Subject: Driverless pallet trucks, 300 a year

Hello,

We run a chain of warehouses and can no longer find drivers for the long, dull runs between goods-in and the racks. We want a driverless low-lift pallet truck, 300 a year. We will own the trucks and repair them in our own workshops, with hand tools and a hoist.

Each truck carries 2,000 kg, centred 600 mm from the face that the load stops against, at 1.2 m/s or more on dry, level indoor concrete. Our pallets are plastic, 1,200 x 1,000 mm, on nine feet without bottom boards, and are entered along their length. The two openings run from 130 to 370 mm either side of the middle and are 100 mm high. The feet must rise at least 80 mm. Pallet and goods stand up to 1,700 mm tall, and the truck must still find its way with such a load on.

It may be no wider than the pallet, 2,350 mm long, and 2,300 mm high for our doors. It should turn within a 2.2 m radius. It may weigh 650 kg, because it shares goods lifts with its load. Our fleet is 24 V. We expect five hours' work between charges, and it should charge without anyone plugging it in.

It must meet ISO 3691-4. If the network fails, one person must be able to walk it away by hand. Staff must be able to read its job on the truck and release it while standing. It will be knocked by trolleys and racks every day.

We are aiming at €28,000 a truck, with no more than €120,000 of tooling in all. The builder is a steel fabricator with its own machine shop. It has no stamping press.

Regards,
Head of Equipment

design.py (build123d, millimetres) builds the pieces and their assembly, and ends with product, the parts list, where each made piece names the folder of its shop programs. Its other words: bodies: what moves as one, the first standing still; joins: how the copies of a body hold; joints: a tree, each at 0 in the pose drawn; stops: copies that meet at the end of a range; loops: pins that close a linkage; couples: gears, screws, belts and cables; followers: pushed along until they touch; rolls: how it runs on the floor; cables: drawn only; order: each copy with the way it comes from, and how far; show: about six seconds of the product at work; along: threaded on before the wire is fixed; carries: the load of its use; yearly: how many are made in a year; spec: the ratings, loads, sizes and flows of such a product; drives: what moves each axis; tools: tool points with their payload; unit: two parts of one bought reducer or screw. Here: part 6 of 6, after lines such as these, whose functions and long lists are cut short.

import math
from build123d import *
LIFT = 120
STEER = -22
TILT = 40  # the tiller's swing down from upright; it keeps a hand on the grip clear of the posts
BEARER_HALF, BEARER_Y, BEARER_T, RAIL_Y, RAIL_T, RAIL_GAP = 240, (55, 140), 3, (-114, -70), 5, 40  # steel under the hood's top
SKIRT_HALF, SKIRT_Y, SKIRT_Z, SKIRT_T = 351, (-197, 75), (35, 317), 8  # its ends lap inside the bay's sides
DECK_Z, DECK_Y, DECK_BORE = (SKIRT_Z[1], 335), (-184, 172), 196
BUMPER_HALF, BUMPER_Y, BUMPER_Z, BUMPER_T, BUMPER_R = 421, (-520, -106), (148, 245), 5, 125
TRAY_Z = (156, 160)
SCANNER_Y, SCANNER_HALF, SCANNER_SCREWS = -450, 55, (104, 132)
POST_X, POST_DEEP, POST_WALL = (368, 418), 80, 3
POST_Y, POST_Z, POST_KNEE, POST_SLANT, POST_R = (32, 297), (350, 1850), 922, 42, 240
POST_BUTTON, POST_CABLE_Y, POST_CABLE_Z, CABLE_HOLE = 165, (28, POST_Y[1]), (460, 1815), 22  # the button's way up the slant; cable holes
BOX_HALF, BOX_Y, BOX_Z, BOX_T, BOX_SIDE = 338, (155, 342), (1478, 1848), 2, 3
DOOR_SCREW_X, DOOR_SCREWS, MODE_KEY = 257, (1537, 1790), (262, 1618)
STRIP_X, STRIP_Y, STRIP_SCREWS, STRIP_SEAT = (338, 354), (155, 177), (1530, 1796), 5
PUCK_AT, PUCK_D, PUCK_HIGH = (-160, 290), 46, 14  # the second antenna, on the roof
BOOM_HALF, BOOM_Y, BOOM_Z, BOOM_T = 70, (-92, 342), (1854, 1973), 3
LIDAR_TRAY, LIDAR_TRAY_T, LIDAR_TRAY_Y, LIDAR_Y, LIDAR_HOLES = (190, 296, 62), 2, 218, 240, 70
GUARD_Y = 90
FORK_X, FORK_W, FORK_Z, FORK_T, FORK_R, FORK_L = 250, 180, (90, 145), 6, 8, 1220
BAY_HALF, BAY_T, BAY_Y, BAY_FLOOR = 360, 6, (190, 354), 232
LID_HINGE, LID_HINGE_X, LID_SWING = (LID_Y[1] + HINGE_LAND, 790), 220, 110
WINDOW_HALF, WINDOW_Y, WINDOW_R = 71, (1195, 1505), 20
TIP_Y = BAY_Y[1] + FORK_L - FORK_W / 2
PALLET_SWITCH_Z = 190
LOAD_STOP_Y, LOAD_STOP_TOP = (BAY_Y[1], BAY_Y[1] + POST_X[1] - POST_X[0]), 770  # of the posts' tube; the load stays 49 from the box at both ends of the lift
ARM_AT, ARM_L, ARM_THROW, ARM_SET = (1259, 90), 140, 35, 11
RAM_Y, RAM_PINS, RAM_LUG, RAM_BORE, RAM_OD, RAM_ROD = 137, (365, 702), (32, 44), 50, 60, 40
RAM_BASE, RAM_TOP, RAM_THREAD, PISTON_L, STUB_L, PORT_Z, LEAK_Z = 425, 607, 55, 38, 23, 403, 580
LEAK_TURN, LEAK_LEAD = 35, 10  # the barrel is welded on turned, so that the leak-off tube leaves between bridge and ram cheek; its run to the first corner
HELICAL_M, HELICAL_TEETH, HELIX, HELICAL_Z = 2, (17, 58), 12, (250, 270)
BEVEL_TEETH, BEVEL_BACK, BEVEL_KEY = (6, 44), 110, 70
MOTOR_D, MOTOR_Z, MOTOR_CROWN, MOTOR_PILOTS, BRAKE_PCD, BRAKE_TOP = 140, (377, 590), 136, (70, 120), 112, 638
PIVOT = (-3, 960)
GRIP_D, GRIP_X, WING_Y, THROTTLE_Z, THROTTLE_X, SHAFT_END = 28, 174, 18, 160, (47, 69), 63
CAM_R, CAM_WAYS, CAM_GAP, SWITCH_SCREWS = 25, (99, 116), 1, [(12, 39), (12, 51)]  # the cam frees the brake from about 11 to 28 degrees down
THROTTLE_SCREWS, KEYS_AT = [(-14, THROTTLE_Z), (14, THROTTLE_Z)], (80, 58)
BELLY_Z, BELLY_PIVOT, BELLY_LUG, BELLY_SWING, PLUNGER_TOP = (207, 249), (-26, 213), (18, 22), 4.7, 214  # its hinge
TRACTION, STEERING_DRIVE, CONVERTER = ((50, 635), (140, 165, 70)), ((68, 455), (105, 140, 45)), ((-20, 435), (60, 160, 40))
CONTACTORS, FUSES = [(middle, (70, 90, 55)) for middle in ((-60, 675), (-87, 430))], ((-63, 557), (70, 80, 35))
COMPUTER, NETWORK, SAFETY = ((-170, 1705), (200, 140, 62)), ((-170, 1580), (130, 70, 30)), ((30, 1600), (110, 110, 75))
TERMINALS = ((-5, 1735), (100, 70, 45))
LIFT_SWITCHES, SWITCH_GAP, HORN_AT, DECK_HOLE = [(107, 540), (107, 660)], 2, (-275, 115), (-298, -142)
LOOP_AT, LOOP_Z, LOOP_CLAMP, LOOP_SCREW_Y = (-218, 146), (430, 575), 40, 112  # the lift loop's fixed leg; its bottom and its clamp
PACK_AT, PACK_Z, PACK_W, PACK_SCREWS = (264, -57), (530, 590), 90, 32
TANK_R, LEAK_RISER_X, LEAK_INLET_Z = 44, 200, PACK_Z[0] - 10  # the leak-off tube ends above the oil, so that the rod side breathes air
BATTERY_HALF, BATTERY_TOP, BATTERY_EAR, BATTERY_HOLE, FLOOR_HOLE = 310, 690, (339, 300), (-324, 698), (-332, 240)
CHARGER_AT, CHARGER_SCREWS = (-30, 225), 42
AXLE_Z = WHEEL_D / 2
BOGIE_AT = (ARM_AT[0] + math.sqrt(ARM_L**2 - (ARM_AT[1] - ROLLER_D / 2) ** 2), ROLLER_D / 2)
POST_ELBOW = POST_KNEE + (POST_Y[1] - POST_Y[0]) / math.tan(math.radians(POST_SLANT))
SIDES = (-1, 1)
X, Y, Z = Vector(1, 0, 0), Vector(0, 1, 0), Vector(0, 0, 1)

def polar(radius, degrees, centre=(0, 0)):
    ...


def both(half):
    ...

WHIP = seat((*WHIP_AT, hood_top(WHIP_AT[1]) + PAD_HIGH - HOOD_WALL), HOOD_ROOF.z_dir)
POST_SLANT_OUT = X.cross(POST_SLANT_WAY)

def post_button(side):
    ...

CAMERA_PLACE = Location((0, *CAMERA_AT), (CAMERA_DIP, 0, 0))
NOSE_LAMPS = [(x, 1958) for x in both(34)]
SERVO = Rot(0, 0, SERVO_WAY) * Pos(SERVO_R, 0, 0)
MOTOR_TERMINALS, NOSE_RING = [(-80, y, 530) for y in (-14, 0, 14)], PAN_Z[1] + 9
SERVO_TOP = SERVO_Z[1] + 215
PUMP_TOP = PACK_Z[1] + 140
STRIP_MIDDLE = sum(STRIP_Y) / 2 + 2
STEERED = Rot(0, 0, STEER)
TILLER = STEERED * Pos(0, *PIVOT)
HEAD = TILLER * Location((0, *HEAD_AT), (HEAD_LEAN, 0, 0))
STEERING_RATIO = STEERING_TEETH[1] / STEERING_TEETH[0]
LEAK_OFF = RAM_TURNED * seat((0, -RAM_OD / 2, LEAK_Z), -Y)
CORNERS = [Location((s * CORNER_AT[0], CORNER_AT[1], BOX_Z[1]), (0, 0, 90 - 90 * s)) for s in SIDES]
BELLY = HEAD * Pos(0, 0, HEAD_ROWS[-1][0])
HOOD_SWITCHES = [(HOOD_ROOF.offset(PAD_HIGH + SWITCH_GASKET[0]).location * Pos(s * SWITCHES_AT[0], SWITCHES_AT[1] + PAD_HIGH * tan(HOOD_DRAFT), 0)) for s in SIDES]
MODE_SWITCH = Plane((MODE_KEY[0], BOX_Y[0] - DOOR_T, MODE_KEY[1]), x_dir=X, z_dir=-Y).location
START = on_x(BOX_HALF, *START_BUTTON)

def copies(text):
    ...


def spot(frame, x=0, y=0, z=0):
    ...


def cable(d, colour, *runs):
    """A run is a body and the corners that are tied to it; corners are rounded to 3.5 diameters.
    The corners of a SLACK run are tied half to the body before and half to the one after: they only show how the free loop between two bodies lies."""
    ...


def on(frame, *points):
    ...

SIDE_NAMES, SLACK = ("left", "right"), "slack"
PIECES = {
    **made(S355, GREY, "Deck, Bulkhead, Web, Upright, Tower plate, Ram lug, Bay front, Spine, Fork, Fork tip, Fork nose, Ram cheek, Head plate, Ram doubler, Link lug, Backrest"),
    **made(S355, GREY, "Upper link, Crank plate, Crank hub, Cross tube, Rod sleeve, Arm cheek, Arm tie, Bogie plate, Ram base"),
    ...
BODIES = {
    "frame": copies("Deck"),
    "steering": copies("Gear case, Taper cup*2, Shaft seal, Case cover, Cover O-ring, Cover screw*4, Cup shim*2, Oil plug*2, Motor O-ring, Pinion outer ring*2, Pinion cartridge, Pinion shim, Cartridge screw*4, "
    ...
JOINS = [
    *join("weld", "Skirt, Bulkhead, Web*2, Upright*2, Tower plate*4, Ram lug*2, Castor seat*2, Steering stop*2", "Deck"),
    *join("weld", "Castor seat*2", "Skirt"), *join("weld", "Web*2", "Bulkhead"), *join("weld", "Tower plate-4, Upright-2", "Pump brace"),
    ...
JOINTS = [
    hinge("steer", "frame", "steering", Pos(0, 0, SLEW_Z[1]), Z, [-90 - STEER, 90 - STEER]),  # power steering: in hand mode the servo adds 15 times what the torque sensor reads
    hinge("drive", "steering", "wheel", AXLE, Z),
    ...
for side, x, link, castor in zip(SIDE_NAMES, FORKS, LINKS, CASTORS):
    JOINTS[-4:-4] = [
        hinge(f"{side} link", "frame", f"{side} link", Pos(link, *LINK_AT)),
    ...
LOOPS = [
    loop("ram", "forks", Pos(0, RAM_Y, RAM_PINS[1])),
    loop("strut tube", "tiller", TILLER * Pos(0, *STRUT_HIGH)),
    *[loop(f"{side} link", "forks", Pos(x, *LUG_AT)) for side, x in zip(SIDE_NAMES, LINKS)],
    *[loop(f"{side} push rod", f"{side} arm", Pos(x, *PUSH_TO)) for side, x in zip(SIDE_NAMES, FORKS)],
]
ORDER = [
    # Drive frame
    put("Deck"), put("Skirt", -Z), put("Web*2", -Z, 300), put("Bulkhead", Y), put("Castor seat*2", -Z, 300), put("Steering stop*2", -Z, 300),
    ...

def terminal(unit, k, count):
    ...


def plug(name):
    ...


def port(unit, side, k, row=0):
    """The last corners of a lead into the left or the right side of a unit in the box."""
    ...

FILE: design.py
def over_lift(k, level, *before):
    """Out of the bay, through a hanging loop, and up past its clamp to level. Each lead has 460 or more between ends that are 230 apart at most."""
    dx, dz = polar(13 if k < 7 else 0, 155 + 51 * k)
    x, z, y, leg = BATTERY_HOLE[0] + dx, BATTERY_HOLE[1] + dz, LOOP_AT[1] - dz, LOOP_AT[0] - dx
    start = [*before, (*before[-1][:2], z - 60), (x, before[-1][1], z)] if before else [(x, 255, z)]
    return ("forks", *start, (x, y, z)), (SLACK, (x, y, LOOP_Z[0] + dx), (leg, y, LOOP_Z[0] + dx)), ("frame", (leg, y, LOOP_Z[1]), (leg, y, level))


def over_steering(k, *before):
    """From the drive unit into a free bow under the console, 40 or more longer than either lock asks, and on to a tie beside the panel."""
    out, z = (9 * k, 743) if k < 3 else (6 * (k - 3), 734)
    return ("steering", *on(STEERED, *before)), (SLACK, spot(STEERED, *before[-1][:2], z), (-150 - out, 100, z)), ("frame", (-150 - out, -10, z))


def from_fork(s, k):
    x = s * FORK_X
    tip = [(x, TIP_Y + 49, 121.5), (x, TIP_Y + 22, 121.5), (x + s * 76, TIP_Y + 5, 134), (x + s * 76, WINDOW_Y[0] + 15, 134), (x + s * 55, WINDOW_Y[0] - 35, 134), (x + s * 55, 330, 134), (x + s * 55, 330, 222)]
    return [*tip, *[(x + 55, 245, 222)] * (s > 0), (-295, 245, 215), *up_bay(k)]


def up_bay(k):
    x, y = polar(4, 120 * k, FLOOR_HOLE)
    return (x, y, 205), (x, y, 300)

def up_post(s, k):
    """Seven leads go side by side through a post's grommets."""
    dy, dz = polar(6.5 if k else 0, 60 * k)
    x, (low, top) = s * (POST_X[0] + 32 - dz), POST_CABLE_Z
    y, upper = POST_CABLE_Y[0] + dy, POST_Y[1] + dy
    return (s * 318, y, low + dz), (x, y, low + dz), (x, POST_Y[0] + dy, POST_KNEE), (x, upper, POST_ELBOW), (x, upper, top - dz), (s * 295, upper, top - dz)


def to_safety(s, k):
    return *up_post(s, k), (s * 295, 232, 1780), *port(SAFETY, s, k, 1)


B_MINUS, B_PLUS, *PHASES = (terminal(TRACTION, k, 5) for k in range(5))
(FIRST_OUT, FIRST_IN), (SECOND_IN, SECOND_OUT) = ([terminal(unit, k, 2) for k in range(2)] for unit in CONTACTORS)
SIGNALS = [(-230, 6, z) for z in range(565, 715, 10)]  # the traction controller's socket
SENSOR_LEADS = [
    [(0, LIDAR_Y + 5, BOOM_Z[1] + 2), (0, LIDAR_Y + 5, 1815)],
    [spot(CAMERA_PLACE, 0, 22), spot(CAMERA_PLACE, 0, 50), (-8, 170, 1900), (-8, LIDAR_Y - 1, 1900), (-8, LIDAR_Y - 1, 1815)],
    [(0, GUARD_Y - 2, BOX_Z[1]), (0, GUARD_Y - 2, 1885), (8, LIDAR_Y - 1, 1885), (8, LIDAR_Y - 1, 1815)],
    *[on(Pos(0, -2, 0) * corner, (0, 0, 24), (-62, 0, 24), (-62, 0, -28)) for corner in CORNERS],
]

# Rails. Battery 24 V, fused 200 A: two contactors in series (25 mm2), then fuses of 150 A to the traction controller, 80 A to the pump and 30 A to the steering controller (25, 16 and 6 mm2).
# The charging plate goes to the battery's own charge port, which is dead until the charger answers.
# Control 24 V, fuse 10 A ahead of the contactors: key switch, then the traction controller's key input and the converter.
# Isolated 24 V, 8 A: up the left post to the fuse block, with a way each for computer, network switch, safety controller, IO board, screen, camera and the four lidars.
# Traction controller: motor U V W, motor encoder, pump relay, lowering valve, horn, lift switches, pallet switch, tiller.
# Its brake output and its lowering valve output each pass an auxiliary contact of both contactors, so that either contactor, in dropping, puts the brake on and shuts the valve.
# Steering controller: servo, steering encoder and torque sensor. CAN joins both controllers with the battery and, by the right post, with the computer.
# Safety controller: emergency stop, pause buttons, floor scanner, mode switch, start button, and the second outputs of both encoders. One channel drives each contactor and reads it back.
# Its enable and creep lines go down the right post to the traction controller. It picks the scanner's field by speed and steering angle, and allows 0.3 m/s forks first.
# The scanner is never muted. In hand mode the truck creeps at a monitored 0.3 m/s both ways; hood first, the field reaches 120 ahead of the bumper, and the laden truck stops in 80.
# Computer: a coaxial lead to each antenna, the whip on the hood and the one on the box's roof, which a high load doesn't shadow.
# IO board: light strips and nose lamps, and two status lines from the safety controller. Lidars, camera and safety controller talk through the network switch.
# Signal and supply cables have several cores; their plugs and ties are left off
CABLES = [
    # Power
    cable(10, "red", *over_lift(0, 622), ("frame", (-310, 60, 622), (-310, 60, FIRST_IN[2]), FIRST_IN)),
    cable(10, "black", *over_lift(1, 620), ("frame", (-322, 50, 600), (-322, -50, B_MINUS[2]), B_MINUS)),
    cable(10, "red", ("frame", FIRST_OUT, (-296, *FIRST_OUT[1:]), (-312, *SECOND_IN[1:]), SECOND_IN)),
    cable(10, "red", ("frame", SECOND_OUT, (-298, *SECOND_OUT[1:]), (-292, 63, 535), terminal(FUSES, 0, 3))),
    cable(10, "red", ("frame", terminal(FUSES, 1, 3), (-285, 63, 557), (-320, -50, B_PLUS[2]), B_PLUS)),
    cable(5, "red", ("frame", (-215, 46, 517), (-215, 46, 495), (-292, 46, 495), (-292, -68, 507), terminal(STEERING_DRIVE, 2, 3))),
    cable(5, "black", ("frame", B_MINUS, (-300, -50, B_MINUS[2]), (-300, -68, 455), terminal(STEERING_DRIVE, 1, 3))),
    cable(8, "red", ("frame", terminal(FUSES, 2, 3), (-280, 63, 579), (-280, -110, 535), (-280, -110, 743), (170, -110, 743), (PACK_AT[0] - 18, PACK_AT[1], PUMP_TOP + 6))),
    cable(8, "black", ("frame", B_MINUS, (-272, -100, B_MINUS[2]), (-272, -100, 743), (PACK_AT[0] + 18, -100, 743), (PACK_AT[0] + 18, PACK_AT[1], PUMP_TOP + 6))),
    *[cable(8, "orange", *over_steering(k, t, (*t[:2], MOTOR_Z[1])), ("frame", (-150 - 9 * k, -70 + 12 * k, 743), (-305, -107 + 4 * k, 743), (-305, -50, end[2]), end))
      for k, (t, end) in enumerate(zip(MOTOR_TERMINALS[::-1], PHASES))],
    *[cable(8, colour, *over_lift(k, 625), ("frame", (-335, 40, 600), (DECK_HOLE[0], DECK_HOLE[1] + dy, 420), (DECK_HOLE[0], DECK_HOLE[1] + dy, 255),
                                            (-312, CHARGER_AT[0] + dy, CHARGER_AT[1]), (-SKIRT_HALF, CHARGER_AT[0] + dy, CHARGER_AT[1])))
      for colour, dy, k in (("red", 6, 6), ("black", -6, 7))],
    cable(8, "orange", ("frame", (-225, -106.5, 500), (-225, -136, 500), (-120, -136, 580), *on(SERVO, (36, -45, SERVO_TOP - 30), (36, -12, SERVO_TOP - 30)))),
    cable(4, "red", ("frame", FIRST_IN, (-280, 60, 702), (-280, 75, 614), (-215, 75, 614), (-215, 75, 597))),
    cable(4, "black", ("frame", B_MINUS, (-292, -50, B_MINUS[2]), (-292, 10, 535), (-225, 10, 535), (-225, 10, 515))),
    cable(8, "black", ("frame", (-236, POST_CABLE_Y[0], POST_CABLE_Z[0]), *up_post(-1, 0), (TERMINALS[0][0], POST_Y[1], POST_CABLE_Z[1]), (TERMINALS[0][0], POST_Y[1], 1770))),

    # The hood's switches hang on long, untied leads, and are unplugged once it has been drawn forward
    cable(4, "red", ("frame", (-215, 70, 517), (-215, 70, 490), (-270, 100, 490), (-270, 105, 700), spot(HOOD_SWITCHES[0], z=-40))),
    cable(4, "red", ("frame", spot(HOOD_SWITCHES[0], 5, 0, -40), (-262, 100, 545), (-262, 20, 545), (-220, 20, 545), (-220, 20, 515))),
    cable(4, "red", ("frame", spot(HOOD_SWITCHES[0], 5, 5, -40), (-276, 105, 590), (-276, 24, 590), (-276, 24, 675), (-245, 24, 675), SIGNALS[11])),
    cable(4, "yellow", ("frame", spot(HOOD_SWITCHES[1], z=-40), (290, 105, 540), (318, 30, 540), *to_safety(1, 2))),

    # Signals under the hood
    cable(5, "violet", *over_lift(2, 612), ("frame", (-255, 90, 612), (-250, 26, 565), SIGNALS[0])),
    cable(4, "grey", *over_lift(3, 606, (0, BAY_Y[1] - 50, PALLET_SWITCH_Z), (0, 239, PALLET_SWITCH_Z), (0, 239, 222), (-290, 239, 222), *up_bay(2)), ("frame", (-250, 90, 606), (-245, 26, 575), SIGNALS[1])),
    cable(5, "grey", *over_steering(4, (-29, 4, 652), (-72, 4, 652), (-72, 4, 680)), ("frame", (-156, -34, 734), (-230, -34, 734), (-230, 24, 734), (-230, 24, 615), SIGNALS[5])),
    cable(5, "black", ("tiller", *on(HEAD, (0, 0, THROTTLE_Z - 16), (0, 5, 100), (-10, 18, 45), (-10, 18, 2)), *on(TILLER, (-10, 12, 100), (0, 12, 60), (0, 12.5, 20))),
          *over_steering(5, (0, 9.5, PIVOT[1] - 10), (0, 9.5, 672), (-60, 9.5, 672), (-60, 9.5, 695)), ("frame", (-162, -30, 734), (-226, -30, 734), (-226, 26, 734), (-230, 26, 625), SIGNALS[6])),
    cable(4, "grey", *over_steering(3, (0, -15, 840), (0, -9, 825), (0, -9, 672), (-60, -9, 672), (-60, -9, 695)), ("frame", (-150, -82, 734), (-290, -82, 734), (-290, -95, 430), (-241, -95, 430))),
    cable(3, "black", ("tiller", *on(TILLER, (12, 10, CAM_R + CAM_GAP + 30), (12, 10, 130)), *on(HEAD, (11, 18, 5), (10, 18, 45), (8, 0, THROTTLE_Z - 16)))),
    cable(3, "black", ("tiller", spot(BELLY, z=-17), *on(HEAD, (0, 0, THROTTLE_Z + 16)))),
    cable(3, "black", ("tiller", *on(HEAD, (0, -24, THROTTLE_Z + 10), (0, -16, THROTTLE_Z + 10)))),
    *[cable(3, "black", ("tiller", *on(HEAD, (s * KEYS_AT[0], 7, KEYS_AT[1]), (s * (KEYS_AT[0] - 10), 2, KEYS_AT[1]), (s * 18, 2, KEYS_AT[1]), (s * 18, 2, THROTTLE_Z - 16)))) for s in SIDES],
    cable(4, "grey", ("frame", (0, -42, 750), (0, -94, 750), (-285, -94, 750), (-285, -90, 403), terminal(STEERING_DRIVE, 0, 3))),
    cable(4, "violet", ("frame", (-230, -20, 552.5), (-230, -20, 500), (-230, -29.5, 485))),
    cable(4, "grey", ("frame", (-230, -88, 717.5), (-230, -88, 743), (-100, -98, 743), (160, -98, 743), (160, PACK_AT[1], 660), (PACK_AT[0] - 40, PACK_AT[1], 660))),  # pump relay
    *[cable(3, "grey", ("frame", (-212, y, z), (-265, y, z), (-265, 22, z), (-245, 22, end[2]), end)) for (y, z), end in zip(LIFT_SWITCHES, SIGNALS[8:])],
    cable(3, "grey", ("frame", (*HORN_AT, DECK_Z[1] + 36), (*HORN_AT, 385), (-280, 40, 400), (-270, 22, 665), (-245, 22, 665), SIGNALS[10])),
    cable(6, "violet", ("frame", (-230, -76, 717.5), (-230, -76, 743), (-100, -104, 743), (318, -104, 743), (318, 24, 560), *up_post(1, 4), (-120, 285, 1825), (-120, 285, 1775))),

    # Brake: from the traction controller through both contactors
    cable(4, "grey", ("frame", SIGNALS[7], (-230, 20, 640), (-230, 39, 640))),
    cable(4, "grey", ("frame", (-240, 81, 640), (-240, 104, 640), (-240, 104, 475))),
    cable(5, "grey", *over_steering(6, (-64, -8, 628), (-90, -8, 628), (-90, -8, 650)), ("frame", (-168, -28, 734), (-240, -28, 734), (-240, 33, 734), (-240, 33, 540), (-240, 72, 500), (-240, 72, 475))),

    # Lowering valve: from the traction controller through both contactors
    cable(4, "grey", ("frame", SIGNALS[13], (-230, 39, SIGNALS[13][2]))),
    cable(4, "grey", ("frame", (-222, 81, 645), (-222, 97, 645), (-222, 97, 475))),
    cable(4, "grey", ("frame", (-247, 78, 475), (-247, 78, 503), (-247, 33, 548), (-247, 33, 735), (-247, -101, 735), (150, -101, 735), (150, -72, 560), (PACK_AT[0] - PACK_W / 2 - 42, -72, 560))),

    # Safety circuit
    cable(4, "yellow", ("frame", (-215, -64, 717.5), (-215, -64, 735), (-100, -108, 735), (311, -108, 735), (311, 18, 560), *to_safety(1, 6))),
    cable(4, "yellow", ("frame", (-230, 81, 690), (-230, 100, 690), (-300, 90, 560), (-318, 34, 520), *to_safety(-1, 1))),
    cable(4, "yellow", ("frame", (-245, 66, 420), (-245, 45, 420), (-318, 34, 420), *to_safety(-1, 5))),
    cable(4, "yellow", *over_steering(7, (-29, -4, 652), (-72, -4, 652), (-72, -4, 680)), ("frame", (-174, -26, 734), (-318, -26, 734), (-318, 25, 560), *to_safety(-1, 2))),
    cable(4, "yellow", ("frame", (-8, -41, 750), (-8, -89, 750), (-325, -89, 750), (-325, 22, 560), *to_safety(-1, 3))),
    *[cable(4, "yellow", *over_lift(4 + k, 606, *from_fork(s, k)), ("frame", (-280, 95, 606), (-330, 30, 540), *to_safety(-1, 4 + 2 * k))) for k, s in enumerate(SIDES)],
    cable(6, "yellow", ("frame", (0, SCANNER_Y + 50, TRAY_Z[0] - 20), (0, -168, TRAY_Z[0] - 20), (-140, -172, 200), (-287, -148, 240), (-287, -145, 400), (-255, -130, 640), (-255, -130, 743), (-200, -118, 743), (270, -118, 743), (325, -80, 743),
                        (325, 34, 560), *to_safety(1, 0))),
    *[cable(2.5, "yellow", ("frame", *(tuple(post_button(s) + X * dx - POST_SLANT_OUT * deep) for deep in (30, 44)), *up_post(s, 0)[3:], (s * 295, 232, 1780), *port(SAFETY, s, k, 1)))
      for s in SIDES for dx, k in ((-4, 7), (4, 8))],
    *[cable(2.5, "yellow", ("frame", *on(START, (0, dy, -26), (0, dy, -78)), (220, 232, 1565 + dy), *port(SAFETY, 1, k, 2))) for k, dy in enumerate(both(3))],
    cable(4, "yellow", ("frame", spot(MODE_SWITCH, z=-40), (MODE_KEY[0], 232, MODE_KEY[1]), *port(SAFETY, 1, 3, 1))),
    cable(3, "grey", ("frame", plug("inputs"), (plug("inputs")[0], 232, plug("inputs")[2]), *port(SAFETY, 1, 5, 1))),

    # In the box and on the boom
    *[cable(4, "red", ("frame", *port(TERMINALS, 1, k)[::-1], *run)) for k, run in enumerate((
        port(SAFETY, 1, 9), port(NETWORK, 1, 5), port(COMPUTER, 1, 2), [(plug("supply")[0], 232, plug("supply")[2]), plug("supply")], [(120, 232, 1660), (120, 193, 1660)]))],
    *[cable(3, "red", ("frame", *on(Pos(0, 4, 0), *run), *port(TERMINALS, -1, k))) for k, run in enumerate(SENSOR_LEADS)],
    *[cable(5, "blue", ("frame", *run, (x, 225, 1790), (x, 225, 1575), (x, 290, 1575))) for x, run in zip(range(-130, -200, -15), SENSOR_LEADS)],
    cable(5, "blue", ("frame", (-119, 300, 1560), (-11, 300, 1560))),
    cable(5, "blue", ("frame", (-200, 305, 1615), (-200, 305, 1635))),
    cable(4, "violet", ("frame", plug("bus"), (plug("bus")[0], 232, plug("bus")[2]), *port(COMPUTER, 1, 12, 2))),
    cable(6, "black", ("frame", (-120, 258, 1660), (-120, 225, 1660), (-70, 225, 1660), (-70, 193, 1660))),
    *[cable(3, "grey", ("frame", (s * BOX_HALF, STRIP_MIDDLE, STRIP_SCREWS[1] - 30), (s * 310, STRIP_MIDDLE, STRIP_SCREWS[1] - 30), (s * 310, 220, 1740), (plug("lamps")[0], 220, plug("lamps")[2]), plug("lamps"))) for s in SIDES],
    *[cable(3, "grey", ("frame", (x, BOOM_Y[0] + 22, z), (x, 200, z), (x / 6, LIDAR_Y - 8, 1900), (x / 6, LIDAR_Y - 8, 1790), (plug("lamps")[0], 245, plug("lamps")[2]), plug("lamps"))) for x, z in NOSE_LAMPS],

    # Antennas
    cable(3, "black", ("frame", *on(WHIP, (0, 0, -BEARER_T), (0, 0, -15)), (150, 76, 808), (240, 76, 780), (300, 70, 560), (305, 36, 500), *up_post(1, 1), (-100, 300, 1822), (-100, 300, 1775))),
    cable(3, "black", ("frame", (*PUCK_AT, BOX_Z[1] - 12), (*PUCK_AT, 1775))),

    # Hydraulics: pressure hose and leak-off tube
    cable(13, "black", ("frame", (PACK_AT[0], PACK_AT[1] + PACK_W / 2 + 24, sum(PACK_Z) / 2), (PACK_AT[0], 85, sum(PACK_Z) / 2), (PACK_AT[0] - 20, RAM_Y, PORT_Z), (160, RAM_Y, PORT_Z)), ("barrel", (RAM_OD / 2 + 22, RAM_Y, PORT_Z))),
    cable(4, "white", ("barrel", spot(LEAK_OFF, z=8), spot(LEAK_OFF, z=8 + LEAK_LEAD)), ("frame", (100, 96, 520), (LEAK_RISER_X, 96, 470),
          (LEAK_RISER_X, PACK_AT[1], 470), (LEAK_RISER_X, PACK_AT[1], LEAK_INLET_Z), (PACK_AT[0] - TANK_R, PACK_AT[1], LEAK_INLET_Z))),
]


def lifting(start, end, seconds, steps=6):
    """The bogies stay level on the floor while the arms swing."""
    slope = lambda lift: math.degrees(math.asin((ARM_AT[1] - BOGIE_AT[1] + lift) / ARM_L))
    heights = [start + (end - start) * k / steps for k in range(1, steps + 1)]
    return [{"move": {"lift": h, **{f"{side} bogie": round(slope(h) - slope(0), 2) for side in SIDE_NAMES}}, "seconds": seconds / steps, "steady": True} for h in heights]


def driving(to, seconds):
    return {"move": {"roll": to, "drive": round(-math.degrees(to / AXLE_Z), 1)}, "seconds": seconds}


product = {
    "name": "Autonomous pallet truck",
    "yearly": 300,
    "pieces": PIECES,
    "bodies": BODIES,
    "joins": JOINS,
    "joints": JOINTS,
    "loops": LOOPS,
    "stops": [
        {"joint": "lift", "at": -LIFT / 2, "between": copies("Piston, Ram base")},
        {"joint": "lift", "at": LIFT / 2, "between": copies("Piston, Ram head")},
        {"joint": "tilt", "at": 0, "between": copies("Tiller tongue, Ear")},
        {"joint": "tilt", "at": TILT, "between": copies("Tiller tongue, Ear")},
        {"joint": "belly", "at": 0, "between": copies("Belly button, Head cover")},
        {"joint": "belly", "at": BELLY_SWING, "between": copies("Belly button, Tiller head")},
        {"joint": "lid", "at": 0, "between": copies("Lid, Lid buffer")},
        {"joint": "lid", "at": LID_SWING, "between": copies("Lid, Bay rear")},
    ],
    "followers": [{"joint": "plunger", "between": copies("Belly plunger, Belly button"), "toward": -1}],
    "couples": [
        {"follows": "layshaft", "drive": "drive", "ratio": BEVEL_TEETH[1] / BEVEL_TEETH[0], "between": copies("Bevel pinion, Bevel wheel"), "unit": True},  # a bought lapped pair in the maker's case, drawn without teeth
        {"follows": "rotor", "drive": "layshaft", "ratio": -HELICAL_TEETH[1] / HELICAL_TEETH[0], "between": copies("Motor pinion, Helical wheel")},
        {"follows": "servo", "drive": "steer", "ratio": -STEERING_RATIO, "between": copies("Steering pinion, Ring gear")},
    ],
    "drives": [
        {"joint": "drive", "by": copies("Traction motor, Traction rotor"), "rated": 114, "peak": 300, "speed": 696, "brake": True},
        {"joint": "steer", "by": copies("Steering servo, Servo shaft"), "rated": 200, "peak": 250, "speed": 60},
        {"joint": "lift", "by": copies("Ram barrel, Ram rod"), "rated": 25000, "peak": 31000, "speed": 25, "brake": True},  # the power pack's check valve holds it
    ],
    "tools": [{"on": "Fork-1", "at": [0, LOAD_STOP_Y[1] + 600, FORK_Z[1]], "payload_kg": 2000}],
    "carries": [{"on": copies("Fork*2"), "newtons": 19620}],
    "rolls": {"along": [0, 1, 0], "wheels": [*[[f"roller {k}", f"Load roller-{k}"] for k in range(1, 5)],
                                             *[[f"{side} castor wheel", f"Castor wheel-{k + 1}"] for k, side in enumerate(SIDE_NAMES)]]},
    "cables": CABLES,
    "order": ORDER,
    "show": [
        {"light": True, "move": {"steer": -STEER}, "seconds": 0.5},
        *lifting(0, -LIFT / 2, 0.6, 3),
        driving(600, 1.2),
        *lifting(-LIFT / 2, LIFT / 2, 1.5),
        driving(-200, 1.4),
        {"move": {"steer": 75 - STEER}, "seconds": 1},
        {"move": {"steer": 0, "tilt": 20}, "seconds": 1},
    ],
    "spec": {
        "grams": 598000, "volts": 24, "watts": 2900, "size": [2 * BUMPER_HALF, BAY_Y[1] + FORK_L - BUMPER_Y[0], None],
        "loads": [{"in": "Ram barrel-1", "bar": 160}],
    },
}
